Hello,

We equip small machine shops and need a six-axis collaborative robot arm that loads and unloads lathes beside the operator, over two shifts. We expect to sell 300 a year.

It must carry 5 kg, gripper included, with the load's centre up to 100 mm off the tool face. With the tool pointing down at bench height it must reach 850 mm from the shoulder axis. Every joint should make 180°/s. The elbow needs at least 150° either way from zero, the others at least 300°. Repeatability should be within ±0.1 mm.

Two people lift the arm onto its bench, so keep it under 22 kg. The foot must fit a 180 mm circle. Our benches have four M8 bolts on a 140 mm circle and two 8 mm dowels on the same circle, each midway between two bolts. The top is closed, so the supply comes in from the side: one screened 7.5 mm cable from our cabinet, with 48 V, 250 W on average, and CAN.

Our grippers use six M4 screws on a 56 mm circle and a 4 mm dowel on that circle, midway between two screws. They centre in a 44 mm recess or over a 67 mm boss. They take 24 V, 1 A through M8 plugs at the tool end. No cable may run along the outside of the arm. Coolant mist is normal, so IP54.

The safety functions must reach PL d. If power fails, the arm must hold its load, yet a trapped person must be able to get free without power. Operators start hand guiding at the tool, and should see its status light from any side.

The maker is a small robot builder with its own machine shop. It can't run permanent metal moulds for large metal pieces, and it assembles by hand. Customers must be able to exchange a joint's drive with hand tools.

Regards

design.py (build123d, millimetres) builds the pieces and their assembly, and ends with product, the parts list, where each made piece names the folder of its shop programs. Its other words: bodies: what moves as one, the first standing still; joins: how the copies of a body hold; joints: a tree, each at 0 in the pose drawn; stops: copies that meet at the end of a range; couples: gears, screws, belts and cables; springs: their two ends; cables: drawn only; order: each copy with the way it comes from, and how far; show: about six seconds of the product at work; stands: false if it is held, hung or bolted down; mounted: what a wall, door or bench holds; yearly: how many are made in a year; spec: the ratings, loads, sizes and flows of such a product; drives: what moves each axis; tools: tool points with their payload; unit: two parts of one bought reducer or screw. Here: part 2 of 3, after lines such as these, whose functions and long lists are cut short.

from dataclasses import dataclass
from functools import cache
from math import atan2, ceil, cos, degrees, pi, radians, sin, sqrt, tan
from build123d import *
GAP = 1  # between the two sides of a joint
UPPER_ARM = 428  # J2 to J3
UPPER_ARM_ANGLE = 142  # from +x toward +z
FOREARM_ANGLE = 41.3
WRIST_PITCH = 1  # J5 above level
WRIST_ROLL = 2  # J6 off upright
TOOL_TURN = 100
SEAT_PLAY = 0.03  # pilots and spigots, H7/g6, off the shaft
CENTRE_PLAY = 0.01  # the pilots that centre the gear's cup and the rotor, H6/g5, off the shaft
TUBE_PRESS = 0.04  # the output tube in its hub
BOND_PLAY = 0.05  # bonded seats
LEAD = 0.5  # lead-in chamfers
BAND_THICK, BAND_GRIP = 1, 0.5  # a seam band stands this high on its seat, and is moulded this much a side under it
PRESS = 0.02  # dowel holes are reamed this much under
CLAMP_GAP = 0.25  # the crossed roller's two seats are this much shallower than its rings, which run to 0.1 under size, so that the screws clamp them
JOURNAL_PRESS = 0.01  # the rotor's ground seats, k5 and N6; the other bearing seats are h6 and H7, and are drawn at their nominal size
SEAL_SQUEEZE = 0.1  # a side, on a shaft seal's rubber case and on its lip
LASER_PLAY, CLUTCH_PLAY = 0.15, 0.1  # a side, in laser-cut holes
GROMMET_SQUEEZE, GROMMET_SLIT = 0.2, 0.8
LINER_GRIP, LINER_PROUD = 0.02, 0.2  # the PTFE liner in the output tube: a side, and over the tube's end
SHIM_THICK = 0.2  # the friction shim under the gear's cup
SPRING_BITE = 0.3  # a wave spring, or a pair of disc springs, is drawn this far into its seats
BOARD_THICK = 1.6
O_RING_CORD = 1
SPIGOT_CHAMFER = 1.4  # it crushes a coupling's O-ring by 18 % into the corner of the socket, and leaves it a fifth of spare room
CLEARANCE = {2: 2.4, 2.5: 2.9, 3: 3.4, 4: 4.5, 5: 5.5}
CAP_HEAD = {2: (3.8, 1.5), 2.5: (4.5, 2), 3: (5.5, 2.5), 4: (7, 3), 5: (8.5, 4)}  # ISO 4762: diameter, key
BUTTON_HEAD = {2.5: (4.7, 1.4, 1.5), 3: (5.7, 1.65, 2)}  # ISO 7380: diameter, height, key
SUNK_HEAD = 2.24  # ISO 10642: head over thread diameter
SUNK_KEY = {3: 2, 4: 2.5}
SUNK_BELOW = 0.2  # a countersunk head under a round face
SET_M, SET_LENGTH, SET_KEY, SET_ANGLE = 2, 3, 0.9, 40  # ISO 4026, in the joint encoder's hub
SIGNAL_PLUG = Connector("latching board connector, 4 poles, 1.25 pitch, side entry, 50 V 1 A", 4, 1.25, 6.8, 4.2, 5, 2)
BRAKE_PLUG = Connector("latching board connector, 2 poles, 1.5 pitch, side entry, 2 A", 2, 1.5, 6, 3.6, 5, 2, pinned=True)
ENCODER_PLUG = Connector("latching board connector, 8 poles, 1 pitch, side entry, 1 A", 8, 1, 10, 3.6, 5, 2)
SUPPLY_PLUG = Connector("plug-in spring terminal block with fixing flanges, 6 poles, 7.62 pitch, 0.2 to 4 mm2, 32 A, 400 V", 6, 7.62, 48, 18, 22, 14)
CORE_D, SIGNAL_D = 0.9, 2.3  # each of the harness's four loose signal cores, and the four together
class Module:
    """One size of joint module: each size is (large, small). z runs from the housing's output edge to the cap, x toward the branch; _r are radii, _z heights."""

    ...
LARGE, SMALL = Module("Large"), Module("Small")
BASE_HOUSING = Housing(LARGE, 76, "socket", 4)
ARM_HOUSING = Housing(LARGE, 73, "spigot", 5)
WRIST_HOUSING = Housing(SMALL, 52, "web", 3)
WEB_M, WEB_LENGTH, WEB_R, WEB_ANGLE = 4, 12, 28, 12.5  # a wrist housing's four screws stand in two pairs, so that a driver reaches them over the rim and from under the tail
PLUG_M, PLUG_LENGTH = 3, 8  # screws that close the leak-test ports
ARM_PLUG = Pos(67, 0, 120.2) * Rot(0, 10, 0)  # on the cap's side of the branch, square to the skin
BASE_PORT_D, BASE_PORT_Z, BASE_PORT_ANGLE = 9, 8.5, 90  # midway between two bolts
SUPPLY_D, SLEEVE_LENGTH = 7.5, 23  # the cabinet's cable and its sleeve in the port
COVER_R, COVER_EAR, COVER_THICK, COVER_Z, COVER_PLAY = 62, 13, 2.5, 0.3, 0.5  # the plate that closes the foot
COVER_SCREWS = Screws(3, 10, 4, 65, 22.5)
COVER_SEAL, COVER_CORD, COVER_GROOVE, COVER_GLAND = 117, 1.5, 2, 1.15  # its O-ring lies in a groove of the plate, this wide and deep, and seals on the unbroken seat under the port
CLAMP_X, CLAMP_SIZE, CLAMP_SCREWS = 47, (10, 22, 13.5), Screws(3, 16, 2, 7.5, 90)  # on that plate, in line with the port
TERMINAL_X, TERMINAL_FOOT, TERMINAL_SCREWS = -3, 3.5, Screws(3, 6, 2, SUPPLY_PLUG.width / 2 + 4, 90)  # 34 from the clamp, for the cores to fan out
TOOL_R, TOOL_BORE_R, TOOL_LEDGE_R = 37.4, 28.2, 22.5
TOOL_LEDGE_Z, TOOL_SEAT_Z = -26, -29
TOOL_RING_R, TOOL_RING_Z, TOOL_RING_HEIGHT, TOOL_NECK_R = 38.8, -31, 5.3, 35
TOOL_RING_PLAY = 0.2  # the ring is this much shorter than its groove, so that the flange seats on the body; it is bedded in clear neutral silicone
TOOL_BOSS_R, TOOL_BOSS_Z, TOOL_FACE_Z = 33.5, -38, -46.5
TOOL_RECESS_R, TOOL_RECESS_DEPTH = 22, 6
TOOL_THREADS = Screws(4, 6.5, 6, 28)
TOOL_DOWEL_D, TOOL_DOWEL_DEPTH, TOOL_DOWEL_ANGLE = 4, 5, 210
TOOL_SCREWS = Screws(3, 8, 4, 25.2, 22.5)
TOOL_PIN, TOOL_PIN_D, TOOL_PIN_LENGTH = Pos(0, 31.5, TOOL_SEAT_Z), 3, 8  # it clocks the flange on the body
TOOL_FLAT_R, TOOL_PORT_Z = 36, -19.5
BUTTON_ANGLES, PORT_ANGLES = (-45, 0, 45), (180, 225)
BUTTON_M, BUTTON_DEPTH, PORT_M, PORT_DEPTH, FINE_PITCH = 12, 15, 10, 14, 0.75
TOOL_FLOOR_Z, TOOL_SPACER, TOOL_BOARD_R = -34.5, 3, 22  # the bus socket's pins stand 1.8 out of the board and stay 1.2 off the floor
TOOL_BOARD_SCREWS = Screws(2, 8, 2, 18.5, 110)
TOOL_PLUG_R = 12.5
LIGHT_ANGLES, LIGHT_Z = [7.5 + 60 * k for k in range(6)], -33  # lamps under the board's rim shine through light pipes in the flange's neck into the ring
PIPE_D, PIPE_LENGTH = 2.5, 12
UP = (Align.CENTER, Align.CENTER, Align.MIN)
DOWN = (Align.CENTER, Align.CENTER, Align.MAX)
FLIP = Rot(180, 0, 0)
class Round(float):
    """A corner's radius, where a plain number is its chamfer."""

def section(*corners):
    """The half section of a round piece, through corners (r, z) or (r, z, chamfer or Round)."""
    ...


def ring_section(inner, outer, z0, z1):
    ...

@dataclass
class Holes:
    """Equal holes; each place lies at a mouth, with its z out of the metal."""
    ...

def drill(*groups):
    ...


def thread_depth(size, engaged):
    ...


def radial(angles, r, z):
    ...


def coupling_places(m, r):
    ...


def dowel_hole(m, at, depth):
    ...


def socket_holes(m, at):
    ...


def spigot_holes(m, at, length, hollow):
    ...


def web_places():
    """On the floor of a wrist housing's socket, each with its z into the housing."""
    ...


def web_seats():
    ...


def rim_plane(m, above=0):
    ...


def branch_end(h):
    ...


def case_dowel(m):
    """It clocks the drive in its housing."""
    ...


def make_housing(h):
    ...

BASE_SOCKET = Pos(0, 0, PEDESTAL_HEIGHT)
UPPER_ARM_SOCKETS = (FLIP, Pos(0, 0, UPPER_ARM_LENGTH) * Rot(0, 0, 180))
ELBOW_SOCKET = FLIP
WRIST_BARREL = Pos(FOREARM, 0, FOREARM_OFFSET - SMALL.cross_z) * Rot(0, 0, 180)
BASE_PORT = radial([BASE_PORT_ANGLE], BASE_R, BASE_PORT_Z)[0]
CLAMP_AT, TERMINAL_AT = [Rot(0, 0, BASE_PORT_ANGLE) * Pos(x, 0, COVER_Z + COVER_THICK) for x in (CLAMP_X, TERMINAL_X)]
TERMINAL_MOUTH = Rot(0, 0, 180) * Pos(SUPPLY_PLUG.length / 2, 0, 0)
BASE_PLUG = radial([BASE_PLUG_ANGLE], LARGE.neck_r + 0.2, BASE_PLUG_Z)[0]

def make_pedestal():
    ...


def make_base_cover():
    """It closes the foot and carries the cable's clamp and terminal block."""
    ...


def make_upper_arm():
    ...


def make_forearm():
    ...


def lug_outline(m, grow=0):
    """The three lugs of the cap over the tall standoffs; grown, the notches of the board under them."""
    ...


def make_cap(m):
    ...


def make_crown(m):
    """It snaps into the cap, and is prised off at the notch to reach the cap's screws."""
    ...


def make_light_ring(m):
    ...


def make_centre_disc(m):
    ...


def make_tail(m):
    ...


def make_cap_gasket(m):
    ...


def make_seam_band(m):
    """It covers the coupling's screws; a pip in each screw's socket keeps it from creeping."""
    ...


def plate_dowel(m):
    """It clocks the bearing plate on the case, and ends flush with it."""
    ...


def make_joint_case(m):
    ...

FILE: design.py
def bearing_ring_holes(m):
    return [Holes(m.ring_screws.at(m.ring_z, down=True) + m.keep_screws.at(m.ring_z, down=True), CLEARANCE[m.ring_screws.m], m.ring_top_z - m.ring_z)]


def make_bearing_ring(m):
    seal_r, seal_z, pilot_r = m.output_seal[1] / 2, m.output_seal[2] + 0.2, (m.roller_od + m.ring_play) / 2
    boss_r, bore_r = m.ring_screws.r - CAP_HEAD[m.ring_screws.m][0] / 2 - 0.7, m.roller_pitch / 2 + 1.2
    with BuildPart() as ring:
        revolve(section((seal_r, 0, LEAD), (boss_r, 0, LEAD), (boss_r, m.ring_z), (m.flange_r, m.ring_z, 0.3), (m.flange_r, m.ring_top_z, 0.3), (pilot_r, m.ring_top_z, 0.3 - m.ring_play / 2),
                        (pilot_r, m.roller_z), (bore_r, m.roller_z), (bore_r, seal_z), (seal_r, seal_z)), Axis.Z)
        drill(*bearing_ring_holes(m))
    return ring.part


def hub_dowels(m, z):
    return [Rot(0, 0, angle) * Pos(m.hub_dowel_r, 0, z) for angle in m.hub_dowel_angles]


def output_hub_holes(m):
    thick = m.hub_top_z - m.hub_z
    return [Holes(m.cup_screws.at(m.hub_top_z), m.cup_screws.m, thick, "tapped"), Holes(m.flange_screws.at(m.hub_z, down=True), m.flange_screws.m, thick, "tapped"),
            Holes([at * FLIP for at in hub_dowels(m, m.hub_z)], m.hub_dowel_d - PRESS, m.hub_dowel_length / 2, "reamed")]


def make_output_hub(m):
    bore, seat, shoulder_z = m.tube_seat / 2, m.roller_bore / 2, m.roller_z + m.roller_width
    with BuildPart() as hub:
        revolve(section((bore, m.hub_z, 0.3), (seat, m.hub_z, LEAD), (seat, shoulder_z), (m.hub_r, shoulder_z), (m.hub_r, m.hub_top_z, 0.3), (bore, m.hub_top_z)), Axis.Z)
        drill(*output_hub_holes(m))
    return hub.part


def output_flange_holes(m, web=False):
    """web: it carries a wrist housing, whose screws go into its face."""
    radial_threads, dowel = spigot_holes(m, Pos(0, 0, -GAP), m.socket_depth, False)
    threads = Holes([Pos(0, 0, -GAP) * place for place in web_places()], WEB_M, m.socket_depth, "tapped") if web else radial_threads
    return [threads, dowel, Holes(m.flange_screws.at(m.well_z, down=True), CLEARANCE[m.flange_screws.m], m.hub_z - m.well_z),
            Holes(hub_dowels(m, m.hub_z - CLAMP_GAP), m.hub_dowel_d + PRESS, m.hub_dowel_length / 2 + 0.5, "reamed")]


def make_output_flange(m, web=False):
    face_z, spigot, neck, pilot = -GAP - m.socket_depth, m.socket_r - SEAT_PLAY / 2, m.output_seal[0] / 2, (m.roller_bore - SEAT_PLAY) / 2
    bore, pocket, pocket_z, top_z = m.grommet_bore / 2, m.tube_collar / 2 + 0.2, m.hub_z - m.collar_thick - 2 * CLAMP_GAP, m.hub_z - CLAMP_GAP
    with BuildPart() as flange:
        revolve(section((m.well_r, face_z, LEAD), (spigot, face_z, SPIGOT_CHAMFER), (spigot, -GAP, 0.3), (neck, -GAP), (neck, m.roller_z, 0.8), (pilot, m.roller_z), (pilot, top_z, LEAD),
                        (pocket, top_z), (pocket, pocket_z), (bore, pocket_z), (bore, m.well_z, LEAD), (m.well_r, m.well_z)), Axis.Z)
        drill(*output_flange_holes(m, web))
    return flange.part


def make_output_tube(m):
    """Pressed in the hub, it centres the gear's cup, keeps the harness off the rotor shaft and turns the joint's encoder ring; its end slides in the tube bearing."""
    bore, seat, pilot, body, journal = m.tube_bore / 2, (m.tube_seat + TUBE_PRESS) / 2, (m.cup_bore - CENTRE_PLAY) / 2, m.tube_od / 2, m.tube_bearing.bore / 2
    foot_z, pilot_z, journal_z = m.hub_z - m.collar_thick, m.cup_z + m.boss_thick + m.washer_thick, m.shaft_end_z - m.tube_bearing.width - 0.5
    with BuildPart() as tube:
        revolve(section((bore, foot_z), (m.tube_collar / 2, foot_z), (m.tube_collar / 2, m.hub_z), (seat, m.hub_z), (seat, m.hub_top_z - 1.5), (pilot, m.hub_top_z - LEAD),
                        (pilot, pilot_z), (body, pilot_z + 1), (body, journal_z - 1), (journal, journal_z), (journal, m.tube_end_z, 0.4), (bore, m.tube_end_z)), Axis.Z)
    return tube.part


def boss_outline(m, r):
    """What is clamped with the cup's boss."""
    with BuildSketch() as sketch:
        Circle(r)
        Circle(m.cup_bore / 2 + LASER_PLAY, mode=Mode.SUBTRACT)
        with PolarLocations(m.cup_screws.r, m.cup_screws.count):
            Circle(m.cup_screws.m / 2 + LASER_PLAY, mode=Mode.SUBTRACT)
    return sketch.sketch


def make_cup_washer(m):
    with BuildPart() as washer:
        extrude(boss_outline(m, m.boss_r + 0.5), amount=m.washer_thick)
    return washer.part


def shaft_ends(m):
    """The two stretches of the rotor shaft that have a pair of flats, under the wave generator and under the clutch: (from, to, half the width across the flats)."""
    return ((m.spline_z - m.gear_clip.thick - 1.5, m.spline_z + m.generator_width, m.gear_clip.shaft / 2 - m.gear_flat),
            (m.clutch_z, m.shaft_end_z, (m.brake_clip.shaft - SEAT_PLAY) / 2 - m.brake_flat))


def shaft_grooves(m):
    """For the two circlips: (diameter, from, to). The rim behind the clutch's is shorter than DIN 471's, as its springs shear it with only 4 MPa."""
    clip_z = m.encoder_z + m.encoder_floor
    return (m.gear_clip.groove, m.spline_z - m.gear_clip.thick - 0.1, m.spline_z), (m.brake_clip.groove, clip_z - 0.1, clip_z + m.brake_clip.thick)


def shaft_seats(m):
    """What is ground: (diameter, from, to) for the wave generator, the seal's lip, the front and the rear bearing, and inside for the tube bearing."""
    (_, generator_z, _), front, rear, tube = shaft_ends(m)[0], m.front_bearing, m.rear_bearing, m.tube_bearing
    return ((m.gear_clip.shaft + JOURNAL_PRESS, shaft_ends(m)[0][0], generator_z), (m.shaft_seal[0], generator_z, m.front_z), (front.bore + JOURNAL_PRESS, m.front_z, m.front_z + front.width),
            (rear.bore + JOURNAL_PRESS, m.rear_z, m.clutch_z), (tube.outside - JOURNAL_PRESS, m.shaft_end_z - tube.width, m.shaft_end_z))


def make_rotor_shaft(m, stock=0):
    """stock: left on the ground seats. The seal's track is smaller than the journal, so that the bearing passes over it untouched."""
    (gear, z0, z1), (track, _, _), (front, _, front_z), (rear, _, _), (tube, tube_z, end_z) = [(d / 2 + way * stock, *ends) for (d, *ends), way in zip(shaft_seats(m), (1, 1, 1, 1, -1))]
    bore, seat, clutch = m.shaft_bore / 2, (m.rotor_bore - BOND_PLAY) / 2, (m.brake_clip.shaft - SEAT_PLAY) / 2
    front_stop, rear_stop = m.front_bearing.inner / 2 - 0.3, m.rear_bearing.inner / 2 - 0.3
    magnet_z, collar_z = m.stator_z - m.overhang, m.stator_z + m.stack + m.overhang
    gear_groove, brake_groove = [((r, low), (d / 2, low), (d / 2, high), (r, high)) for r, (d, low, high) in zip((gear, clutch), shaft_grooves(m))]
    with BuildPart() as shaft:
        revolve(section((bore, z0), (gear, z0, 0.3 + stock), *gear_groove, (gear, z1), (track, z1, 0.3 * (track - gear) + stock), (track, m.front_z), (front, m.front_z + LEAD), (front, front_z),
                        (front_stop, front_z), (front_stop, magnet_z), (seat, magnet_z, LEAD), (seat, collar_z), (seat + 1.5, collar_z), (seat + 1.5, collar_z + 1), (rear_stop, collar_z + 1),
                        (rear_stop, m.rear_z), (rear, m.rear_z), (rear, m.clutch_z, 0.3 + stock), (clutch, m.clutch_z), *brake_groove, (clutch, end_z, 0.3),
                        (tube, end_z, 0.3 + stock), (tube, tube_z), (bore, tube_z, LEAD)), Axis.Z)
        for low, high, half in shaft_ends(m):
            with Locations((0, 0, low)), PolarLocations(half, 2):
                Box(half, 2 * half, high - low, align=(Align.MIN, Align.CENTER, Align.MIN), mode=Mode.SUBTRACT)
    return shaft.part


def flatted_bore(d, flat, play=0):
    """The bore of what the rotor shaft drives by two flats."""
    with BuildSketch() as sketch:
        Circle(d / 2 + play)
        Rectangle(d - 2 * (flat - play), 2 * d, mode=Mode.INTERSECT)
    return sketch.sketch


def foot_places(m, angle, z):
    return [Rot(0, 0, angle) * Pos(m.foot_x, y, z) for y in (-m.foot_y, m.foot_y)]


def bearing_plate_holes(m):
    flange = m.plate_z - m.case_end_z
    return [Holes(m.short_posts.at(m.plate_z) + m.tall_posts.at(m.plate_z), CLEARANCE[m.short_posts.m], flange), Holes([plate_dowel(m)], m.case_dowel_d + 0.1, flange),
            Holes(foot_places(m, m.solenoid_angle, m.plate_z) + foot_places(m, m.reader_angle, m.plate_z), m.foot_m, m.plate_z - m.roof_z, "tapped")]


def plate_trough(m):
    """Between the rear bearing's boss and the pilot, for the windings: (inner radius, outer radius, roof, mouth)."""
    return m.rear_boss_r, m.skirt_r, m.roof_z, m.rear_z


def make_bearing_plate(m):
    """Its pilot and its bearing's bore are turned in one chucking."""
    bore, pilot, lip, lip_z = m.rear_bearing.outside / 2, m.plate_seat_r - CENTRE_PLAY / 2, m.bearing_spring.bore / 2, m.rear_z + m.rear_bearing.width + m.bearing_spring.height
    with BuildPart() as plate:
        revolve(section((bore, m.rear_z, 0.3), (pilot, m.rear_z, 0.3), (pilot, m.case_end_z), (m.case_r, m.case_end_z), (m.case_r, m.plate_z, 0.3),
                        (m.rear_boss_r, m.plate_z), (m.rear_boss_r, m.boss_top_z, LEAD), (lip, m.boss_top_z), (lip, lip_z), (bore, lip_z)), Axis.Z)
        revolve(ring_section(*plate_trough(m)), Axis.Z, mode=Mode.SUBTRACT)
        with BuildSketch(Plane.XY.offset(m.rear_z)):  # the motor's leads lie in this notch, with their plug on
            with Locations((-m.notch_r, 0)):
                RectangleRounded(m.case_r, m.notch_width, m.notch_round, align=(Align.MAX, Align.CENTER))
        extrude(amount=m.plate_z - m.rear_z, mode=Mode.SUBTRACT)
        drill(*bearing_plate_holes(m))
    return plate.part


def make_brake_wheel(m):
    """At full speed a gap between two spokes is open to the pin for 3 ms, in which the spring drives it 1 mm in."""
    with BuildPart() as wheel:
        with BuildSketch() as sketch:
            with PolarLocations(0, m.spokes, m.solenoid_angle + 180 / m.spokes):
                Rectangle(m.wheel_r + 1, m.spoke_width, align=(Align.MIN, Align.CENTER))
            Circle(m.wheel_r, mode=Mode.INTERSECT)
            Circle(m.wheel_root_r)
            fillet([v for edge in sketch.edges().filter_by(GeomType.LINE) for v in edge.vertices().sort_by_distance((0, 0, 0))[:1]], 0.4 * m.spoke_width)
            Circle(m.brake_clip.shaft / 2 + CLUTCH_PLAY, mode=Mode.SUBTRACT)
        extrude(amount=m.wheel_thick)
    return wheel.part


def make_friction_washer(m):
    with BuildPart() as washer:
        with BuildSketch():
            Circle(m.clutch_spring.outside / 2)
            add(flatted_bore(m.brake_clip.shaft, m.brake_flat, CLUTCH_PLAY), mode=Mode.SUBTRACT)
        extrude(amount=m.friction_thick)
    return washer.part


def make_drive_board(m):
    with BuildPart() as board:
        with BuildSketch():
            Circle(m.board_r)
            with Locations((m.board_flat, 0)):
                Rectangle(m.board_r, 2 * m.board_r, align=(Align.MIN, Align.CENTER), mode=Mode.SUBTRACT)
            add(lug_outline(m, 0.5), mode=Mode.SUBTRACT)
            Circle(m.board_hole_r, mode=Mode.SUBTRACT)
            with PolarLocations(m.short_posts.r, m.short_posts.count, m.short_posts.first):
                Circle(m.short_posts.m / 2 + 0.1, mode=Mode.SUBTRACT)
        extrude(amount=BOARD_THICK)
    return board.part


def make_cable_holder(m):
    """A grommet in the board's hole. The power pair and the signal cores slide in its slot, which holds them side by side, so that their twist doesn't reach the plugs."""
    outer, bore, p = m.board_hole_r + GROMMET_SQUEEZE, m.board_hole_r - m.holder_wall, m.wire_pitch
    with BuildPart() as holder:  # without the knife cut that lets the wires in
        revolve(section((0, 0), (outer, 0, 0.3), (outer, BOARD_THICK), (bore, BOARD_THICK), (bore, m.holder_wall), (0, m.holder_wall)), Axis.Z)
        with Locations((0, 0, BOARD_THICK)), PolarLocations(outer, 2, 90):  # two ears rest on the board
            Box(2 * m.holder_wall, 3 * m.holder_wall, m.holder_ear, align=UP)
        with BuildSketch():  # the power pair bends off to one side, the signal cores to the other
            for side, y, wide in ((-1, p / 2, 2 * p), (1, -p, p + 0.2)):
                with Locations((side * (m.slot_reach - p / 2) / 2, y)):
                    RectangleRounded(m.slot_reach + p / 2, wide, 0.45 * p)
            Rectangle(p, 2 * p)
        extrude(amount=BOARD_THICK, mode=Mode.SUBTRACT)
    return holder.part


def make_harness_grommet(m):
    """It grips the power pair and the signal cores at the output, which go in sideways by its slit; thinner ones are sleeved to its holes' size."""
    r = m.grommet_bore / 2 + GROMMET_SQUEEZE
    with BuildPart() as grommet:
        revolve(section((0, -1), (r + 1.2, -1), (r + 1.2, 0), (r, 0), (r, m.grommet_length, LEAD), (0, m.grommet_length)), Axis.Z)
        with BuildSketch():
            with GridLocations(m.wire_pitch, 0, 3, 1):
                Circle(m.wire_d / 2)
            with Locations((-m.wire_pitch, 0)):
                Circle(SIGNAL_D / 2)
                Rectangle(2 * r, GROMMET_SLIT, align=(Align.MIN, Align.CENTER))
        extrude(amount=m.grommet_length, both=True, mode=Mode.SUBTRACT)
    return grommet.part


# ================================================================ tool end
def tool_ports(angles):
    return radial(angles, TOOL_FLAT_R, TOOL_PORT_Z)


def light_places():
    return radial(LIGHT_ANGLES, TOOL_NECK_R, LIGHT_Z)


def tool_body_holes():
    wall = TOOL_FLAT_R - TOOL_BORE_R + 1
    return [socket_holes(SMALL, Location())[0],
            dowel_hole(SMALL, Location(), SMALL.dowel_length / 2),
            Holes(TOOL_SCREWS.at(TOOL_SEAT_Z, down=True), CLEARANCE[TOOL_SCREWS.m], TOOL_LEDGE_Z - TOOL_SEAT_Z),
            Holes([TOOL_PIN * FLIP], TOOL_PIN_D + PRESS, TOOL_PIN_LENGTH / 2 + 0.5, "reamed"),
            Holes(tool_ports(BUTTON_ANGLES), BUTTON_M, wall, "tapped", pitch=FINE_PITCH), Holes(tool_ports(PORT_ANGLES), PORT_M, wall, "tapped", pitch=FINE_PITCH)]


def make_tool_body():
    m = SMALL
    seat_r = m.neck_r - BAND_THICK
    with BuildPart() as body:
        revolve(section((m.socket_r, 0, LEAD), (seat_r, 0), (seat_r, -m.band_width), (TOOL_R, -m.band_width), (TOOL_R, TOOL_RING_Z), (TOOL_NECK_R, TOOL_RING_Z, 0.3), (TOOL_NECK_R, TOOL_SEAT_Z),
                        (TOOL_LEDGE_R, TOOL_SEAT_Z), (TOOL_LEDGE_R, TOOL_LEDGE_Z), (TOOL_BORE_R, TOOL_LEDGE_Z), (TOOL_BORE_R, -m.socket_depth), (m.socket_r, -m.socket_depth)), Axis.Z)
        for angle in BUTTON_ANGLES + PORT_ANGLES:
            with Locations(Rot(0, 0, angle) * Pos(TOOL_FLAT_R, 0, -m.band_width)):
                Box(5, TOOL_R, -TOOL_RING_Z, align=(Align.MIN, Align.CENTER, Align.MAX), mode=Mode.SUBTRACT)
        drill(*tool_body_holes())
    return body.part


def tool_flange_holes():
    board = TOOL_BOARD_SCREWS
    return [Holes(TOOL_THREADS.at(TOOL_FACE_Z, down=True), TOOL_THREADS.m, TOOL_THREADS.length, "blind"),
            Holes([Rot(0, 0, TOOL_DOWEL_ANGLE) * Pos(TOOL_THREADS.r, 0, TOOL_FACE_Z) * FLIP], TOOL_DOWEL_D, TOOL_DOWEL_DEPTH, "reamed"),
            Holes(TOOL_SCREWS.at(TOOL_SEAT_Z), TOOL_SCREWS.m, thread_depth(TOOL_SCREWS.m, TOOL_SCREWS.length - TOOL_LEDGE_Z + TOOL_SEAT_Z), "blind"),
            Holes([TOOL_PIN], TOOL_PIN_D - PRESS, TOOL_PIN_LENGTH / 2, "reamed"),
            Holes(board.at(TOOL_FLOOR_Z), board.m, thread_depth(board.m, board.length - BOARD_THICK - TOOL_SPACER), "blind"),
            Holes(light_places(), PIPE_D + 2 * BOND_PLAY, TOOL_NECK_R - TOOL_LEDGE_R + 0.5)]


def make_tool_flange():
    neck, rim_z, recess_z = TOOL_NECK_R - SEAT_PLAY / 2, TOOL_RING_Z - TOOL_RING_HEIGHT, TOOL_FACE_Z + TOOL_RECESS_DEPTH
    with BuildPart() as flange:
        revolve(section((0, TOOL_FLOOR_Z), (TOOL_LEDGE_R, TOOL_FLOOR_Z), (TOOL_LEDGE_R, TOOL_SEAT_Z), (neck, TOOL_SEAT_Z, LEAD), (neck, rim_z), (TOOL_R, rim_z), (TOOL_R, TOOL_BOSS_Z, LEAD),
                        (TOOL_BOSS_R, TOOL_BOSS_Z), (TOOL_BOSS_R, TOOL_FACE_Z, 0.8), (TOOL_RECESS_R, TOOL_FACE_Z, LEAD), (TOOL_RECESS_R, recess_z), (0, recess_z)), Axis.Z)
        drill(*tool_flange_holes())
    return flange.part


def make_tool_ring():
    bore, low, high = TOOL_NECK_R + 0.1, TOOL_RING_Z - TOOL_RING_HEIGHT, TOOL_RING_Z - TOOL_RING_PLAY
    with BuildPart() as ring:
        revolve(section((bore, low), (TOOL_RING_R, low, LEAD), (TOOL_RING_R, high, LEAD), (bore, high)), Axis.Z)
    return ring.part


def make_tool_board():
    with BuildPart() as board:
        with BuildSketch():
            Circle(TOOL_BOARD_R)
            with PolarLocations(TOOL_BOARD_SCREWS.r, TOOL_BOARD_SCREWS.count, TOOL_BOARD_SCREWS.first):
                Circle(TOOL_BOARD_SCREWS.m / 2 + 0.1, mode=Mode.SUBTRACT)
        extrude(amount=BOARD_THICK)
    return board.part


# ================================================================ bought pieces
def key_socket(z, key, depth):
    with BuildSketch(Plane.XY.offset(z)) as sketch:
        RegularPolygon(key / 2, 6, major_radius=False)
    extrude(sketch.sketch, amount=-depth, mode=Mode.SUBTRACT)


@cache
def make_cap_screw(d, length):
    head, key = CAP_HEAD[d]
    with BuildPart() as screw:
        revolve(section((0, -length), (d / 2, -length, 0.12 * d), (d / 2, 0), (head / 2, 0), (head / 2, d, 0.1 * d), (0, d)), Axis.Z)
        key_socket(d, key, 0.55 * d)
    return screw.part


@cache
def make_button_screw(d, length):
    head, height, key = BUTTON_HEAD[d]
    with BuildPart() as screw:
        revolve(section((0, -length), (d / 2, -length, 0.12 * d), (d / 2, 0), (head / 2, 0), (head / 2, 0.3 * height), (0.28 * head, height), (0, height)), Axis.Z)
        key_socket(height, key, 0.6 * height)
    return screw.part


@cache
def make_sunk_screw(d, length):
    head = SUNK_HEAD * d
    with BuildPart() as screw:
        revolve(section((0, -length), (d / 2, -length, 0.12 * d), (d / 2, (d - head) / 2), (head / 2, 0), (0, 0)), Axis.Z)
        key_socket(0, SUNK_KEY[d], 0.44 * d)
    return screw.part


def make_set_screw():
    with BuildPart() as screw:
        revolve(section((0, -SET_LENGTH), (SET_M / 2, -SET_LENGTH, 0.12 * SET_M), (SET_M / 2, 0), (0, 0)), Axis.Z)
        key_socket(0, SET_KEY, 0.6 * SET_M)
    return screw.part


def make_dowel(d, length):
    with BuildPart() as dowel:
        Cylinder(d / 2, length, align=UP)
        chamfer(dowel.edges().filter_by(GeomType.CIRCLE), 0.1 * d)
    return dowel.part


def make_spring_pin(d, length):
    """ISO 8752, as it sits in its hole."""
    wall = 0.2 * d
    with BuildPart() as pin:
        Cylinder(d / 2, length, align=UP)
        chamfer(pin.edges().filter_by(GeomType.CIRCLE), wall / 2)
        Cylinder(d / 2 - wall, length, align=UP, mode=Mode.SUBTRACT)
        with Locations((0, d / 2, 0)):
            Box(0.12 * d, d, length, align=UP, mode=Mode.SUBTRACT)
    return pin.part


def make_standoff(m, posts):
    with BuildPart() as post:
        with BuildSketch():
            RegularPolygon(m.post_flats / 2, 6, major_radius=False, rotation=30)
        extrude(amount=posts.length)
        Cylinder(posts.m / 2, m.post_stud, align=DOWN)
        with Locations((0, 0, posts.length)):
            Cylinder(posts.m / 2, m.post_screw, align=DOWN, mode=Mode.SUBTRACT)
    return post.part


def make_roller_ring(m, outer):
    p, half, width = m.roller_pitch / 2, 0.27 * m.roller_width, m.roller_width
    with BuildPart() as ring:
        if outer:  # the V is the rollers' track
            revolve(section((p + 0.25, 0), (m.roller_od / 2, 0, LEAD), (m.roller_od / 2, width, LEAD), (p + 0.25, width), (p + 0.25, width / 2 + half), (p + 0.25 + half, width / 2), (p + 0.25, width / 2 - half)), Axis.Z)
        else:
            revolve(section((m.roller_bore / 2, 0, LEAD), (p - 0.25, 0), (p - 0.25, width / 2 - half), (p, width / 2 - half), (p + half, width / 2), (p, width / 2 + half), (p - 0.25, width / 2 + half),
                            (p - 0.25, width), (m.roller_bore / 2, width, LEAD)), Axis.Z)
    return ring.part


def make_ball_ring(bearing, outer):
    bore, outside, width = bearing.bore, bearing.outside, bearing.width
    r, deep = bearing.inner / 2 + 0.05 * outer, 0.16 * (bearing.inner - bore)
    track = ((r, 0.7 * width), (r - deep, 0.55 * width), (r - deep, 0.45 * width), (r, 0.3 * width))
    with BuildPart() as ring:
        if outer:
            revolve(section((r, 0), (outside / 2, 0, 0.3), (outside / 2, width, 0.3), (r, width), *track), Axis.Z)
        else:
            revolve(section((r, 0), (bore / 2, 0), (bore / 2, width), (r, width), *track), Axis.Z)
    return ring.part


def make_lip_seal(bore, outside, width):
    r, R = bore / 2 - SEAL_SQUEEZE, outside / 2 + SEAL_SQUEEZE
    with BuildPart() as seal:
        revolve(section((r + 0.6, 0), (R, 0), (R, width, 0.3), (R - 0.9, width), (R - 0.9, 1), (r + 1.3, 1), (r + 0.9, width - 0.5), (r, width - 0.5), (r, width - 1.1)), Axis.Z)
    return seal.part


def make_o_ring(bore, cord):
    with BuildPart() as ring:
        Torus((bore + cord) / 2, cord / 2)
    return ring.part


def make_circular_spline(m):
    with BuildPart() as spline:
        revolve(section((m.gear_pitch_r + 0.06, 0), (m.spline_r, 0, LEAD), (m.spline_r, m.spline_width, LEAD), (m.gear_pitch_r + 0.06, m.spline_width)), Axis.Z)
        drill(Holes(m.spline_screws.at(m.spline_width), CLEARANCE[m.spline_screws.m], m.spline_width))
    return spline.part


def make_flexspline(m):
    r, t, teeth_z, top = m.gear_pitch_r - 0.2, 0.024 * m.gear_pitch_r, m.spline_z - m.cup_z, m.spline_z + m.generator_width - m.cup_z
    with BuildPart() as cup:
        revolve(section((m.cup_bore / 2, 0), (m.boss_r, 0), (m.boss_r, t), (r - t / 2, t, Round(3 * t)), (r - t / 2, teeth_z - t), (r, teeth_z), (r, top), (r - 1.5 * t, top),
                        (r - 1.5 * t, 2 * t, Round(2 * t)), (m.boss_r, 2 * t), (m.boss_r, m.boss_thick), (m.cup_bore / 2, m.boss_thick)), Axis.Z)
        drill(Holes(m.cup_screws.at(m.boss_thick), CLEARANCE[m.cup_screws.m], m.boss_thick))
    return cup.part


def make_friction_shim(m):
    with BuildPart() as shim:
        extrude(boss_outline(m, m.boss_r), amount=SHIM_THICK)
    return shim.part


def make_wave_generator(m):
    width, balls_r, ball = m.generator_width, 0.83 * m.gear_pitch_r, 0.055 * m.gear_pitch_r
    with BuildPart() as cam:
        Cylinder(0.95 * m.gear_pitch_r, width, align=UP)
        revolve(ring_section(balls_r - ball, balls_r + ball, width / 2, width), Axis.Z, mode=Mode.SUBTRACT)
        with Locations((0, 0, width / 2)):
            with PolarLocations(balls_r, 23):
                Cylinder(0.9 * ball, 2 * ball, align=UP)
        extrude(flatted_bore(m.gear_clip.shaft, m.gear_flat), amount=width, mode=Mode.SUBTRACT)
    return cam.part


def make_circlip(size):
    r, wide = size.groove / 2, size.wide
    with BuildPart() as clip:
        with BuildSketch():
            with Locations((0, 0.2 * wide)):
                Circle(r + 0.8 * wide)
            with Locations((0, -r - 0.5 * wide)):
                RectangleRounded(4.6 * wide, 2.2 * wide, 0.5 * wide)
            Circle(r + 1.5 * wide, mode=Mode.INTERSECT)
            Circle(r, mode=Mode.SUBTRACT)
            with Locations((0, -r)):
                Rectangle(1.5 * wide, 4 * wide, mode=Mode.SUBTRACT)
            with Locations((-1.5 * wide, -r - 0.5 * wide), (1.5 * wide, -r - 0.5 * wide)):
                Circle(0.35 * wide, mode=Mode.SUBTRACT)
        extrude(amount=size.thick)
    return clip.part


def make_stator(m):
    with BuildPart() as stack:
        revolve(ring_section(m.air_gap_r, m.stator_r, 0, m.stack), Axis.Z)
        with PolarLocations(m.air_gap_r, 18):  # slot mouths
            Box(2, 1.2, m.stack, align=UP, mode=Mode.SUBTRACT)
    return stack.part


def make_windings(m):
    inner, outer, edge = m.air_gap_r + 1.1, m.stator_r - 1.7, 0.2 * m.winding
    with BuildPart() as windings:
        for face, end in ((0, -m.winding), (m.stack, m.stack + m.winding)):
            revolve(section((inner, face), (outer, face), (outer, end, edge), (inner, end, edge)), Axis.Z)
    return windings.part


def make_magnet_rotor(m):
    r, length = m.air_gap_r - 0.6, m.stack + 2 * m.overhang
    with BuildPart() as rotor:
        revolve(ring_section(m.rotor_bore / 2, r, 0, length), Axis.Z)
        with PolarLocations(r, 20):  # between the magnets
            Box(r - m.rotor_bore / 2, 0.5, length, align=UP, mode=Mode.SUBTRACT)
    return rotor.part


def make_wave_spring(size):
    wave, count = (size.height + SPRING_BITE - size.thick) / 2, 12 * size.waves
    edge = lambda r: Edge.make_spline([(r * cos(2 * pi * k / count), r * sin(2 * pi * k / count), wave + wave * cos(pi * k / 6)) for k in range(count)], periodic=True)
    with BuildPart() as spring:
        extrude(Face.make_surface_from_curves(edge(size.bore / 2), edge(size.outside / 2)), amount=size.thick, dir=(0, 0, 1))
    return spring.part


def make_disc_spring(size):
    """Its outer rim stands on z = 0."""
    cone = size.height + SPRING_BITE / 2 - size.thick
    with BuildPart() as disc:
        revolve(section((size.outside / 2, 0), (size.outside / 2, size.thick), (size.bore / 2, cone + size.thick), (size.bore / 2, cone)), Axis.Z)
    return disc.part


def make_clutch_shim(m):
    with BuildPart() as shim:
        revolve(ring_section(m.brake_clip.shaft / 2 + SEAT_PLAY, m.shim_od / 2, 0, m.shim_thick), Axis.Z)
    return shim.part


def pin_z(m):
    return m.solenoid_width / 2

def foot_outline(m, start_x, end_x):
    """The base that the solenoid and the encoder reader are screwed down by."""
    ear = CAP_HEAD[m.foot_m][0] / 2 + 0.3
    with BuildSketch() as sketch:
        with Locations((m.foot_x, 0)):
            SlotCenterToCenter(2 * m.foot_y, 2 * ear, rotation=90)
        with Locations((start_x, 0)):
            Rectangle(end_x - start_x, m.solenoid_width, align=(Align.MIN, Align.CENTER))
        with Locations((m.foot_x, -m.foot_y), (m.foot_x, m.foot_y)):
            Circle(CLEARANCE[m.foot_m] / 2, mode=Mode.SUBTRACT)
    return sketch.sketch


def along_pin(m, x):
    return Pos(x, 0, pin_z(m)) * Rot(0, 90, 0)


def make_solenoid(m):
    x, length, width = m.solenoid_x, m.solenoid_length, m.solenoid_width
    with BuildPart() as frame:
        extrude(foot_outline(m, m.guide_x, x + length), amount=m.foot_thick)
        for at, thick in ((m.guide_x, m.guide_thick), (x, m.yoke_thick), (x + length - m.yoke_thick, m.yoke_thick)):  # the pin's guide, and the two ends of the yoke
            with Locations((at, 0, 0)):
                Box(thick, width, width, align=(Align.MIN, Align.CENTER, Align.MIN))
        with Locations(along_pin(m, x)):
            Cylinder(width / 2 - 0.2, length, align=UP)  # the coil
            Cylinder(m.pin_d / 4 + 0.1, length, align=UP, mode=Mode.SUBTRACT)
        with Locations(along_pin(m, m.guide_x)):
            Cylinder(m.pin_d / 2 + 0.03, m.pin_length, align=UP, mode=Mode.SUBTRACT)
    return frame.part


def make_brake_pin(m):
    """The solenoid's plunger, drawn in as it is under power. With the cap off, its knob frees the joint by hand."""
    with BuildPart() as pin:
        with Locations(along_pin(m, m.guide_x)):
            Cylinder(m.pin_d / 2, m.pin_length, align=UP)
            Cylinder(m.pin_d / 4, m.knob_x - m.guide_x, align=UP)
        with Locations(along_pin(m, m.spring_x)):
            Cylinder(m.pin_d / 2 + 0.7, m.pin_collar, align=DOWN)
        with Locations(along_pin(m, m.knob_x)):
            Cylinder(m.knob_d / 2, m.knob_thick, align=UP)
    return pin.part


def make_brake_spring(m):
    with BuildPart() as spring:
        with Locations(along_pin(m, m.spring_x)):
            Cylinder(m.pin_d / 2 + 0.5, m.solenoid_x - m.spring_x, align=UP)
            Cylinder(m.pin_d / 2 + 0.2, m.solenoid_x - m.spring_x, align=UP, mode=Mode.SUBTRACT)
    return spring.part


def make_motor_encoder_ring(m):
    inner, height = m.encoder_inner_r + 0.8, m.track_z - m.encoder_z
    with BuildPart() as ring:
        revolve(section((0, 0), (m.encoder_r, 0), (m.encoder_r, height), (inner, height), (inner, m.encoder_floor), (0, m.encoder_floor)), Axis.Z)
        extrude(flatted_bore(m.brake_clip.shaft, m.brake_flat), amount=m.encoder_floor, mode=Mode.SUBTRACT)
    return ring.part


def make_joint_encoder_ring(m):
    """A narrow rim stops it on the tube bearing's inner ring, level with the motor's ring."""
    bore, rim, hub, under = m.tube_bearing.bore / 2, m.tube_bearing.inner / 2 - 0.1, m.encoder_hub_r, m.shaft_end_z + 0.5
    with BuildPart() as ring:
        revolve(section((bore, m.shaft_end_z), (rim, m.shaft_end_z), (rim, under), (m.encoder_inner_r, under), (m.encoder_inner_r, m.track_z), (hub, m.track_z), (hub, m.tube_end_z), (bore, m.tube_end_z)), Axis.Z)
        with Locations(*radial([0], hub, m.set_z)):
            Cylinder(SET_M / 2, SET_LENGTH + 1, align=DOWN, mode=Mode.SUBTRACT)
    return ring.part


def reader_end(m):
    return m.solenoid_x + m.solenoid_length + 1


def make_encoder_reader(m):
    low, tip, post = m.track_z + 0.5 - m.plate_z, m.encoder_hub_r + 1, m.foot_x
    with BuildPart() as reader:
        extrude(foot_outline(m, post, reader_end(m)), amount=m.foot_thick)
        with Locations((post, 0, 0)):
            Box(reader_end(m) - post, m.solenoid_width - 0.5, low, align=(Align.MIN, Align.CENTER, Align.MIN))
        with Locations((tip, 0, low)):  # its board reaches over both rings
            Box(reader_end(m) - tip, m.solenoid_width - 0.5, 1, align=(Align.MIN, Align.CENTER, Align.MIN))
    return reader.part


def plug_axis(c):
    """A connector's mouth on its board, with z the way that the plug comes from."""
    return Pos(0, 0, c.length) * Rot(0, 0, 90) if c.upright else Pos(0, 0, c.height / 2) * Rot(0, 90, 0) * Rot(0, 0, 90)


def keyed_outline(c):
    with BuildSketch(Plane(plug_axis(c))) as sketch:
        Rectangle(c.width - 1.2, c.height - 1.2)
        chamfer(sketch.vertices().group_by(Axis.Y)[-1], 0.6)
    return sketch.sketch


def make_socket(c):
    with BuildPart() as socket:
        with Locations(plug_axis(c)):
            Box(c.width, c.height, c.length, align=DOWN)
        extrude(keyed_outline(c), amount=1 - c.length, mode=Mode.SUBTRACT)
    return socket.part


def make_plug(c):
    with BuildPart() as plug:
        with Locations(plug_axis(c)):
            Box(c.width - 0.6, c.height - 0.6, c.grip, align=UP)
        extrude(keyed_outline(c), amount=1 - c.length)
    return plug.part


def make_push_button():
    with BuildPart() as button:
        revolve(section((0, -BUTTON_DEPTH), (4.5, -BUTTON_DEPTH), (4.5, -8), (BUTTON_M / 2, -8), (BUTTON_M / 2, 0), (7.2, 0), (7.2, 1.2, 0.7), (4.7, 1.2), (4.7, 0.4), (4.3, 0.4), (4.3, 2.4, Round(1)), (0, 2.4)), Axis.Z)
    return button.part


def make_tool_connector():
    """A round panel socket with its contacts sunk in the mouth."""
    with BuildPart() as socket:
        revolve(section((0, -PORT_DEPTH), (PORT_M / 2, -PORT_DEPTH), (PORT_M / 2, 0), (6.5, 0), (6.5, 1.5, LEAD), (3.6, 1.5), (3.6, -6), (2.7, -6), (2.7, -1.5), (0, -1.5)), Axis.Z)
        with Locations((0, 0, -1.5)):
            with PolarLocations(1.6, 4, 45):
                Cylinder(0.5, 4, align=DOWN, mode=Mode.SUBTRACT)
    return socket.part


def make_sleeve(bore, outside, length):
    with BuildPart() as sleeve:
        revolve(ring_section(bore / 2, outside / 2, -length, 0), Axis.Z)
    return sleeve.part


def make_tube_liner(m):
    """It lines the tube and the flange's bore, shut in between the grommet and the cable holder."""
    return make_sleeve(m.liner_bore, m.tube_bore + 2 * LINER_GRIP, m.tube_end_z + LINER_PROUD - m.well_z - m.grommet_length)


def make_cable_clamp():
    with BuildPart() as clamp:
        Box(*CLAMP_SIZE, align=UP)
        with Locations(Pos(0, 0, BASE_PORT_Z - COVER_Z - COVER_THICK) * Rot(0, 90, 0)):
            Cylinder(SUPPLY_D / 2, CLAMP_SIZE[0], mode=Mode.SUBTRACT)
        drill(Holes(CLAMP_SCREWS.at(CLAMP_SIZE[2]), CLEARANCE[CLAMP_SCREWS.m], CLAMP_SIZE[2]))
    return clamp.part


def make_base_connector():
    with BuildPart() as block:
        with BuildSketch():
            SlotCenterToCenter(2 * TERMINAL_SCREWS.r, 7, rotation=90)
            Rectangle(SUPPLY_PLUG.length, SUPPLY_PLUG.width, mode=Mode.SUBTRACT)
        extrude(amount=TERMINAL_FOOT)
        add(TERMINAL_MOUTH * make_socket(SUPPLY_PLUG))
        drill(Holes(TERMINAL_SCREWS.at(TERMINAL_FOOT), CLEARANCE[TERMINAL_SCREWS.m], TERMINAL_FOOT))
    return block.part


def make_light_pipe():
    with BuildPart() as pipe:
        Cylinder(PIPE_D / 2, PIPE_LENGTH, align=DOWN)
    return pipe.part


def make_board_spacer():
    with BuildPart() as spacer:
        revolve(ring_section(TOOL_BOARD_SCREWS.m / 2 + 0.1, 2.2, 0, TOOL_SPACER), Axis.Z)
    return spacer.part


# ================================================================ the chain of joints
@dataclass
class ArmJoint:
    """A joint of the arm: where its housing and its output stand, and the bodies that carry them."""
    name: str
    m: Module
    housing: Location
    output: Location
    housing_body: str
    output_body: str
    angle: float
    outward: bool  # its output drives the next link; else the housing turns on a fixed output

    @property
    def twist(self):
        """Of the harness in the tube. The grommet is pressed in with its row in line with the cable holder's at the controller's zero, so the range twists it alike both ways."""
        return self.angle if self.outward else -self.angle

    def frame(self, side):
        return {"output": self.output, "harness": self.housing * Rot(0, 0, self.twist)}.get(side, self.housing)


def behind(output, h):
    """The housing whose branch is screwed onto that output."""
    return output * Pos(0, 0, -GAP) * branch_end(h).inverse()


OUTPUT_1 = BASE_SOCKET * Pos(0, 0, GAP)
HOUSING_1 = OUTPUT_1 * Rot(0, 0, -90)
OUTPUT_2 = HOUSING_1 * branch_end(BASE_HOUSING) * Pos(0, 0, GAP)
HOUSING_2 = OUTPUT_2 * Rot(0, 0, UPPER_ARM_ANGLE)
UPPER_ARM_AT = HOUSING_2 * branch_end(ARM_HOUSING)
HOUSING_3 = HOUSING_2 * Pos(UPPER_ARM, 0, 0) * Rot(0, 0, 180)
OUTPUT_3 = HOUSING_3 * Rot(0, 0, FOREARM_ANGLE - UPPER_ARM_ANGLE - 180)
FOREARM_AT = OUTPUT_3 * Pos(0, 0, -GAP) * ELBOW_SOCKET
HOUSING_4 = FOREARM_AT * WRIST_BARREL
OUTPUT_4 = HOUSING_4 * Rot(0, 0, FOREARM_ANGLE - 90 - WRIST_PITCH)
HOUSING_5 = behind(OUTPUT_4, WRIST_HOUSING)
OUTPUT_5 = HOUSING_5 * Rot(0, 0, 180 + WRIST_ROLL)
HOUSING_6 = behind(OUTPUT_5, WRIST_HOUSING)
OUTPUT_6 = HOUSING_6 * Rot(0, 0, TOOL_TURN)
TOOL_AT = OUTPUT_6 * Pos(0, 0, -GAP)
JOINTS = [ArmJoint("base", LARGE, HOUSING_1, OUTPUT_1, "turret", "pedestal", 0, False),
          ArmJoint("shoulder", LARGE, HOUSING_2, OUTPUT_2, "upper arm", "turret", UPPER_ARM_ANGLE - 90, False),
          ArmJoint("elbow", LARGE, HOUSING_3, OUTPUT_3, "upper arm", "forearm", FOREARM_ANGLE - UPPER_ARM_ANGLE, True),
          ArmJoint("wrist 1", SMALL, HOUSING_4, OUTPUT_4, "forearm", "wrist link 1", FOREARM_ANGLE - WRIST_PITCH, True),
          ArmJoint("wrist 2", SMALL, HOUSING_5, OUTPUT_5, "wrist link 1", "wrist link 2", WRIST_ROLL, True),
          ArmJoint("wrist 3", SMALL, HOUSING_6, OUTPUT_6, "wrist link 2", "tool", TOOL_TURN, True)]
# Each coupling: its size, its socket's place, its body, and the piece that has the socket.
COUPLINGS = [(LARGE, BASE_SOCKET, "pedestal", "Pedestal-1"),
             (LARGE, HOUSING_1 * branch_end(BASE_HOUSING), "turret", "Base housing-1"),
             (LARGE, UPPER_ARM_AT * UPPER_ARM_SOCKETS[0], "upper arm", "Upper arm-1"),
             (LARGE, UPPER_ARM_AT * UPPER_ARM_SOCKETS[1], "upper arm", "Upper arm-1"),
             (LARGE, FOREARM_AT * ELBOW_SOCKET, "forearm", "Forearm-1"),
             (SMALL, HOUSING_5 * branch_end(WRIST_HOUSING), "wrist link 1", "Wrist housing-1"),
             (SMALL, HOUSING_6 * branch_end(WRIST_HOUSING), "wrist link 2", "Wrist housing-2"),
             (SMALL, TOOL_AT, "tool", "Tool body-1")]
WEB_COUPLINGS = (5, 6)  # screwed from inside, without a band
TOOL_BOARD_Z = TOOL_FLOOR_Z + TOOL_SPACER
TOOL_BUS_AT = Pos(0, 0, TOOL_BOARD_Z + BOARD_THICK) * Rot(0, 0, 90)
TOOL_IO_AT = [Rot(0, 0, angle) * Pos(TOOL_PLUG_R, y, TOOL_BOARD_Z + BOARD_THICK) for angle, y in ((0, 0), (180, 4))]  # before the buttons, before the connectors


def socket_places(m):
    """The sockets of a drive board: power and signal on top, to the bore and to the branch; motor, brake and encoder under its rim, where a finger reaches them from the side."""
    top, under, power, signal, outer_x = m.board_z + BOARD_THICK, Pos(0, 0, m.board_z), m.bus_plug, SIGNAL_PLUG, m.harness_x - m.wire_bend
    side = lambda angle, r, way: Rot(0, 0, angle) * Pos(r, 0, 0) * under * Rot(0, 0, 90 * way) * FLIP
    return {"bus": [Pos(-m.wire_bend - power.grip, m.wire_pitch / 2, top), Pos(outer_x - power.grip, power.width / 2 + 0.2, top)],
            "signal": [Pos(m.wire_bend + signal.grip, -m.wire_pitch, top) * Rot(0, 0, 180), Pos(outer_x - signal.grip, -signal.width / 2 - 0.2, top)],
            "motor": [Rot(0, 0, 180) * Pos(m.motor_plug_r, 0, 0) * under * FLIP],
            "brake": [side(m.solenoid_angle - 60, m.brake_plug_r, 1)], "encoder": [side(m.reader_angle + 60, m.encoder_plug_r, -1)]}


@cache
def module_places(m):
    """Each piece of a joint: what it rides on, and its places in that frame."""
    at = lambda z=0, angle=0: [Rot(0, 0, angle) * Pos(0, 0, z)]
    sockets, brake, tube_bearing = socket_places(m), at(m.plate_z, m.solenoid_angle), at(m.shaft_end_z - m.tube_bearing.width)
    washer_z, board_top = m.cup_z + m.boss_thick, m.board_z + BOARD_THICK
    on = {"housing": {
        "joint case": at(), "bearing ring": at(), "bearing ring screw": m.ring_screws.at(m.ring_z, down=True), "keep screw": m.keep_screws.at(m.ring_z, down=True),
        "case dowel": [Pos(0, 0, -m.dowel_length / 2) * case_dowel(m)], "plate dowel": [Pos(0, 0, -m.dowel_length) * plate_dowel(m)],
        "o-ring": at(m.ring_top_z + 0.4 * O_RING_CORD), "output seal": at(0.2),
        "crossed roller outer ring": at(m.roller_z), "circular spline": at(m.spline_z), "spline screw": m.spline_screws.at(m.spline_z, down=True),
        "shaft seal": [Pos(0, 0, m.front_z - 0.3) * FLIP], "rotor bearing outer ring": at(m.front_z), "rear bearing outer ring": at(m.rear_z), "stator": at(m.stator_z), "windings": at(m.stator_z),
        "wave spring": at(m.rear_z + m.rear_bearing.width), "bearing plate": at(),
        "short standoff": m.short_posts.at(m.plate_z), "tall standoff": m.tall_posts.at(m.plate_z),
        "brake solenoid": brake, "brake spring": brake, "encoder reader": at(m.plate_z, m.reader_angle),
        "foot screw": [p for angle in (m.solenoid_angle, m.reader_angle) for p in foot_places(m, angle, m.plate_z + m.foot_thick)],
        "drive board": at(m.board_z), "cable holder": at(m.board_z), "board screw": m.short_posts.at(board_top),
        **{f"{kind} {half}": places for kind, places in sockets.items() for half in ("socket", "plug")},
        "tail": at(), "cap gasket": [rim_plane(m).location], "cap": at(), "cap screw": m.tall_posts.at(m.lug_top_z), "crown": at(), "light ring": at(), "centre disc": at()},
        "brake pin": {"brake pin": brake},
        "brake wheel": {"brake wheel": at(m.wheel_z)},
        "rotor": {
        "rotor shaft": at(), "magnet rotor": at(m.stator_z - m.overhang), "rotor bearing inner ring": at(m.front_z), "rear bearing inner ring": at(m.rear_z), "tube bearing outer ring": tube_bearing,
        "wave generator": at(m.spline_z), "circlip": at(m.spline_z - m.gear_clip.thick), "friction washer": at(m.clutch_z) + at(m.wheel_z + m.wheel_thick),
        "clutch spring": [Pos(0, 0, m.clutch_spring_z) * FLIP, Pos(0, 0, m.clutch_spring_z)], "clutch shim": at(m.shim_z),
        "motor encoder ring": at(m.encoder_z), "clutch circlip": at(m.encoder_z + m.encoder_floor)},
        "output": {
        "flange screw": m.flange_screws.at(m.well_z, down=True), "hub dowel": hub_dowels(m, m.hub_z - m.hub_dowel_length / 2),
        "crossed roller inner ring": at(m.roller_z), "output hub": at(), "output tube": at(), "tube liner": at(m.tube_end_z + LINER_PROUD), "tube bearing inner ring": tube_bearing,
        "friction shim": at(m.hub_top_z), "flexspline": at(m.cup_z), "cup washer": at(washer_z), "cup screw": m.cup_screws.at(washer_z + m.washer_thick),
        "joint encoder ring": at(0, SET_ANGLE), "encoder set screw": radial([SET_ANGLE], m.encoder_hub_r, m.set_z)},
        "harness": {"harness grommet": at(m.well_z, 90)}}
    return {name: (side, places) for side, pieces in on.items() for name, places in pieces.items()}


def coupling_pieces(n):
    m = COUPLINGS[n][0]
    screwed = {"web screw": web_seats()} if n in WEB_COUPLINGS else {"coupling screw": coupling_places(m, m.coupling.r - SUNK_BELOW), "seam band": [Location()]}
    return {"dowel": [Pos(m.dowel_r, 0, -m.socket_depth - m.dowel_length / 2)], "coupling o-ring": [Pos(0, 0, 0.4 * O_RING_CORD - m.socket_depth)], **screwed}


def fitted(m, name, piece):
    """The copies of a piece in the three joints, or in the couplings, of one size."""
    if name not in module_places(m):
        return [at * place * piece for n, (size, at, _, _) in enumerate(COUPLINGS) if size is m for place in coupling_pieces(n).get(name, [])]
    side, places = module_places(m)[name]
    return [j.frame(side) * place * piece for j in JOINTS if j.m is m for place in places]


def cap_screw(screws):
    return make_cap_screw(screws.m, screws.length)


if __name__ == "__main__":
    arm_housing, wrist_housing, port_plug = make_housing(ARM_HOUSING), make_housing(WRIST_HOUSING), Pos(0, 0, -SUNK_BELOW)
    large_flange, wrist_flange = make_output_flange(LARGE), make_output_flange(SMALL, web=True)
    assembly = Compound(children=[
        make_pedestal(),  # Pedestal-1
        HOUSING_1 * make_housing(BASE_HOUSING),  # Base housing-1
        *[at * arm_housing for at in (HOUSING_2, HOUSING_3)],  # Arm housing
        UPPER_ARM_AT * make_upper_arm(),  # Upper arm-1
        FOREARM_AT * make_forearm(),  # Forearm-1
        *[at * wrist_housing for at in (HOUSING_5, HOUSING_6)],  # Wrist housing
        *[at * port_plug * make_sunk_screw(PLUG_M, PLUG_LENGTH) for at in (BASE_PLUG, HOUSING_2 * ARM_PLUG, HOUSING_3 * ARM_PLUG)],  # Test port screw
        BASE_PORT * Pos(0, 0, -LEAD) * make_sleeve(SUPPLY_D, BASE_PORT_D + GROMMET_SQUEEZE, SLEEVE_LENGTH),  # Base grommet-1
        Pos(0, 0, COVER_Z) * make_base_cover(),  # Base cover-1
        Pos(0, 0, COVER_Z + COVER_THICK - COVER_GLAND / 2) * make_o_ring(COVER_SEAL, COVER_CORD),  # Base o-ring-1
        *[at * make_sunk_screw(COVER_SCREWS.m, COVER_SCREWS.length) for at in COVER_SCREWS.at(COVER_Z, down=True)],  # Base cover screw
        CLAMP_AT * make_cable_clamp(),  # Cable clamp-1
        *[CLAMP_AT * at * cap_screw(CLAMP_SCREWS) for at in CLAMP_SCREWS.at(CLAMP_SIZE[2])],  # Cable clamp screw
        TERMINAL_AT * make_base_connector(),  # Base connector-1
        TERMINAL_AT * TERMINAL_MOUTH * make_plug(SUPPLY_PLUG),  # Base connector plug-1
        *[TERMINAL_AT * at * cap_screw(TERMINAL_SCREWS) for at in TERMINAL_SCREWS.at(TERMINAL_FOOT)],  # Base connector screw
        *fitted(LARGE, "joint case", make_joint_case(LARGE)),  # Large joint case
        *fitted(LARGE, "bearing ring", make_bearing_ring(LARGE)),  # Large bearing ring
        *fitted(LARGE, "bearing ring screw", cap_screw(LARGE.ring_screws)),  # Large bearing ring screw
        *fitted(LARGE, "keep screw", cap_screw(LARGE.keep_screws)),  # Large keep screw
        *fitted(LARGE, "case dowel", make_dowel(LARGE.case_dowel_d, LARGE.dowel_length)),  # Large case dowel
        *fitted(LARGE, "o-ring", make_o_ring(LARGE.roller_od, O_RING_CORD)),  # Large o-ring
        *fitted(LARGE, "output seal", make_lip_seal(*LARGE.output_seal)),  # Large output seal
        *fitted(LARGE, "crossed roller outer ring", make_roller_ring(LARGE, outer=True)),  # Large crossed roller outer ring
        *fitted(LARGE, "crossed roller inner ring", make_roller_ring(LARGE, outer=False)),  # Large crossed roller inner ring
        *[at * large_flange for at in (OUTPUT_1, OUTPUT_2, OUTPUT_3)],  # Large output flange
        *fitted(LARGE, "flange screw", cap_screw(LARGE.flange_screws)),  # Large flange screw
        *fitted(LARGE, "harness grommet", make_harness_grommet(LARGE)),  # Large harness grommet
        *fitted(LARGE, "output hub", make_output_hub(LARGE)),  # Large output hub
        *fitted(LARGE, "hub dowel", make_dowel(LARGE.hub_dowel_d, LARGE.hub_dowel_length)),  # Large hub dowel
        *fitted(LARGE, "output tube", make_output_tube(LARGE)),  # Large output tube
        *fitted(LARGE, "tube liner", make_tube_liner(LARGE)),  # Large tube liner
        *fitted(LARGE, "friction shim", make_friction_shim(LARGE)),  # Large friction shim
        *fitted(LARGE, "flexspline", make_flexspline(LARGE)),  # Large flexspline
        *fitted(LARGE, "cup washer", make_cup_washer(LARGE)),  # Large cup washer
        *fitted(LARGE, "cup screw", cap_screw(LARGE.cup_screws)),  # Large cup screw
        *fitted(LARGE, "circular spline", make_circular_spline(LARGE)),  # Large circular spline
        *fitted(LARGE, "spline screw", cap_screw(LARGE.spline_screws)),  # Large spline screw
        *fitted(LARGE, "wave generator", make_wave_generator(LARGE)),  # Large wave generator
        *fitted(LARGE, "circlip", make_circlip(LARGE.gear_clip)),  # Large circlip
        *fitted(LARGE, "rotor shaft", make_rotor_shaft(LARGE)),  # Large rotor shaft
        *fitted(LARGE, "shaft seal", make_lip_seal(*LARGE.shaft_seal)),  # Large shaft seal
        *fitted(LARGE, "rotor bearing outer ring", make_ball_ring(LARGE.front_bearing, outer=True)),  # Large rotor bearing outer ring
        *fitted(LARGE, "rotor bearing inner ring", make_ball_ring(LARGE.front_bearing, outer=False)),  # Large rotor bearing inner ring
        *fitted(LARGE, "rear bearing outer ring", make_ball_ring(LARGE.rear_bearing, outer=True)),  # Large rear bearing outer ring
        *fitted(LARGE, "rear bearing inner ring", make_ball_ring(LARGE.rear_bearing, outer=False)),  # Large rear bearing inner ring
        *fitted(LARGE, "tube bearing outer ring", make_ball_ring(LARGE.tube_bearing, outer=True)),  # Large tube bearing outer ring
        *fitted(LARGE, "tube bearing inner ring", make_ball_ring(LARGE.tube_bearing, outer=False)),  # Large tube bearing inner ring
        *fitted(LARGE, "stator", make_stator(LARGE)),  # Large stator
        *fitted(LARGE, "windings", make_windings(LARGE)),  # Large windings
        *fitted(LARGE, "magnet rotor", make_magnet_rotor(LARGE)),  # Large magnet rotor
        *fitted(LARGE, "wave spring", make_wave_spring(LARGE.bearing_spring)),  # Large wave spring
        *fitted(LARGE, "bearing plate", make_bearing_plate(LARGE)),  # Large bearing plate
        *fitted(LARGE, "plate dowel", make_dowel(LARGE.case_dowel_d, LARGE.dowel_length)),  # Large plate dowel
        *fitted(LARGE, "short standoff", make_standoff(LARGE, LARGE.short_posts)),  # Large short standoff
        *fitted(LARGE, "tall standoff", make_standoff(LARGE, LARGE.tall_posts)),  # Large tall standoff
        *fitted(LARGE, "brake wheel", make_brake_wheel(LARGE)),  # Large brake wheel
        *fitted(LARGE, "friction washer", make_friction_washer(LARGE)),  # Large friction washer
        *fitted(LARGE, "clutch spring", make_disc_spring(LARGE.clutch_spring)),  # Large clutch spring
        *fitted(LARGE, "clutch shim", make_clutch_shim(LARGE)),  # Large clutch shim
        *fitted(LARGE, "clutch circlip", make_circlip(LARGE.brake_clip)),  # Large clutch circlip
        *fitted(LARGE, "brake solenoid", make_solenoid(LARGE)),  # Large brake solenoid
        *fitted(LARGE, "brake pin", make_brake_pin(LARGE)),  # Large brake pin
        *fitted(LARGE, "brake spring", make_brake_spring(LARGE)),  # Large brake spring
        *fitted(LARGE, "motor encoder ring", make_motor_encoder_ring(LARGE)),  # Large motor encoder ring
        *fitted(LARGE, "joint encoder ring", make_joint_encoder_ring(LARGE)),  # Large joint encoder ring
        *fitted(LARGE, "encoder set screw", make_set_screw()),  # Large encoder set screw
        *fitted(LARGE, "encoder reader", make_encoder_reader(LARGE)),  # Large encoder reader
        *fitted(LARGE, "foot screw", make_cap_screw(LARGE.foot_m, LARGE.foot_screw)),  # Large foot screw
        *fitted(LARGE, "drive board", make_drive_board(LARGE)),  # Large drive board
        *fitted(LARGE, "cable holder", make_cable_holder(LARGE)),  # Large cable holder
        *fitted(LARGE, "board screw", make_button_screw(LARGE.short_posts.m, LARGE.post_screw)),  # Large board screw
        *fitted(LARGE, "bus socket", make_socket(LARGE.bus_plug)),  # Large bus socket
        *fitted(LARGE, "bus plug", make_plug(LARGE.bus_plug)),  # Large bus plug
        *fitted(LARGE, "signal socket", make_socket(SIGNAL_PLUG)),  # Large signal socket
        *fitted(LARGE, "signal plug", make_plug(SIGNAL_PLUG)),  # Large signal plug
        *fitted(LARGE, "motor socket", make_socket(LARGE.motor_plug)),  # Large motor socket
        *fitted(LARGE, "motor plug", make_plug(LARGE.motor_plug)),  # Large motor plug
        *fitted(LARGE, "brake socket", make_socket(BRAKE_PLUG)),  # Large brake socket
        *fitted(LARGE, "brake plug", make_plug(BRAKE_PLUG)),  # Large brake plug
        *fitted(LARGE, "encoder socket", make_socket(ENCODER_PLUG)),  # Large encoder socket
        *fitted(LARGE, "encoder plug", make_plug(ENCODER_PLUG)),  # Large encoder plug
        *fitted(LARGE, "tail", make_tail(LARGE)),  # Large tail
        *fitted(LARGE, "cap gasket", make_cap_gasket(LARGE)),  # Large cap gasket
        *fitted(LARGE, "cap", make_cap(LARGE)),  # Large cap
        *fitted(LARGE, "cap screw", make_button_screw(LARGE.tall_posts.m, LARGE.lug_screw)),  # Large cap screw
        *fitted(LARGE, "crown", make_crown(LARGE)),  # Large crown
        *fitted(LARGE, "light ring", make_light_ring(LARGE)),  # Large light ring
        *fitted(LARGE, "centre disc", make_centre_disc(LARGE)),  # Large centre disc
        *fitted(LARGE, "dowel", make_dowel(LARGE.dowel_d, LARGE.dowel_length)),  # Large dowel
        *fitted(LARGE, "coupling o-ring", make_o_ring(LARGE.coupling_seal, O_RING_CORD)),  # Large coupling o-ring
        *fitted(LARGE, "coupling screw", make_sunk_screw(LARGE.coupling.m, LARGE.coupling.length)),  # Large coupling screw
        *fitted(LARGE, "seam band", make_seam_band(LARGE)),  # Large seam band
        *fitted(SMALL, "joint case", make_joint_case(SMALL)),  # Small joint case
        *fitted(SMALL, "bearing ring", make_bearing_ring(SMALL)),  # Small bearing ring
        *fitted(SMALL, "bearing ring screw", cap_screw(SMALL.ring_screws)),  # Small bearing ring screw
        *fitted(SMALL, "keep screw", cap_screw(SMALL.keep_screws)),  # Small keep screw
        *fitted(SMALL, "case dowel", make_dowel(SMALL.case_dowel_d, SMALL.dowel_length)),  # Small case dowel
        *fitted(SMALL, "o-ring", make_o_ring(SMALL.roller_od, O_RING_CORD)),  # Small o-ring
        *fitted(SMALL, "output seal", make_lip_seal(*SMALL.output_seal)),  # Small output seal
        *fitted(SMALL, "crossed roller outer ring", make_roller_ring(SMALL, outer=True)),  # Small crossed roller outer ring
        *fitted(SMALL, "crossed roller inner ring", make_roller_ring(SMALL, outer=False)),  # Small crossed roller inner ring
        *[at * wrist_flange for at in (OUTPUT_4, OUTPUT_5)],  # Wrist output flange
        OUTPUT_6 * make_output_flange(SMALL),  # Small output flange-1
        *fitted(SMALL, "flange screw", cap_screw(SMALL.flange_screws)),  # Small flange screw
        *fitted(SMALL, "harness grommet", make_harness_grommet(SMALL)),  # Small harness grommet
        *fitted(SMALL, "output hub", make_output_hub(SMALL)),  # Small output hub
        *fitted(SMALL, "hub dowel", make_dowel(SMALL.hub_dowel_d, SMALL.hub_dowel_length)),  # Small hub dowel
        *fitted(SMALL, "output tube", make_output_tube(SMALL)),  # Small output tube
        *fitted(SMALL, "tube liner", make_tube_liner(SMALL)),  # Small tube liner
        *fitted(SMALL, "friction shim", make_friction_shim(SMALL)),  # Small friction shim
        *fitted(SMALL, "flexspline", make_flexspline(SMALL)),  # Small flexspline
        *fitted(SMALL, "cup washer", make_cup_washer(SMALL)),  # Small cup washer
        *fitted(SMALL, "cup screw", cap_screw(SMALL.cup_screws)),  # Small cup screw
        *fitted(SMALL, "circular spline", make_circular_spline(SMALL)),  # Small circular spline
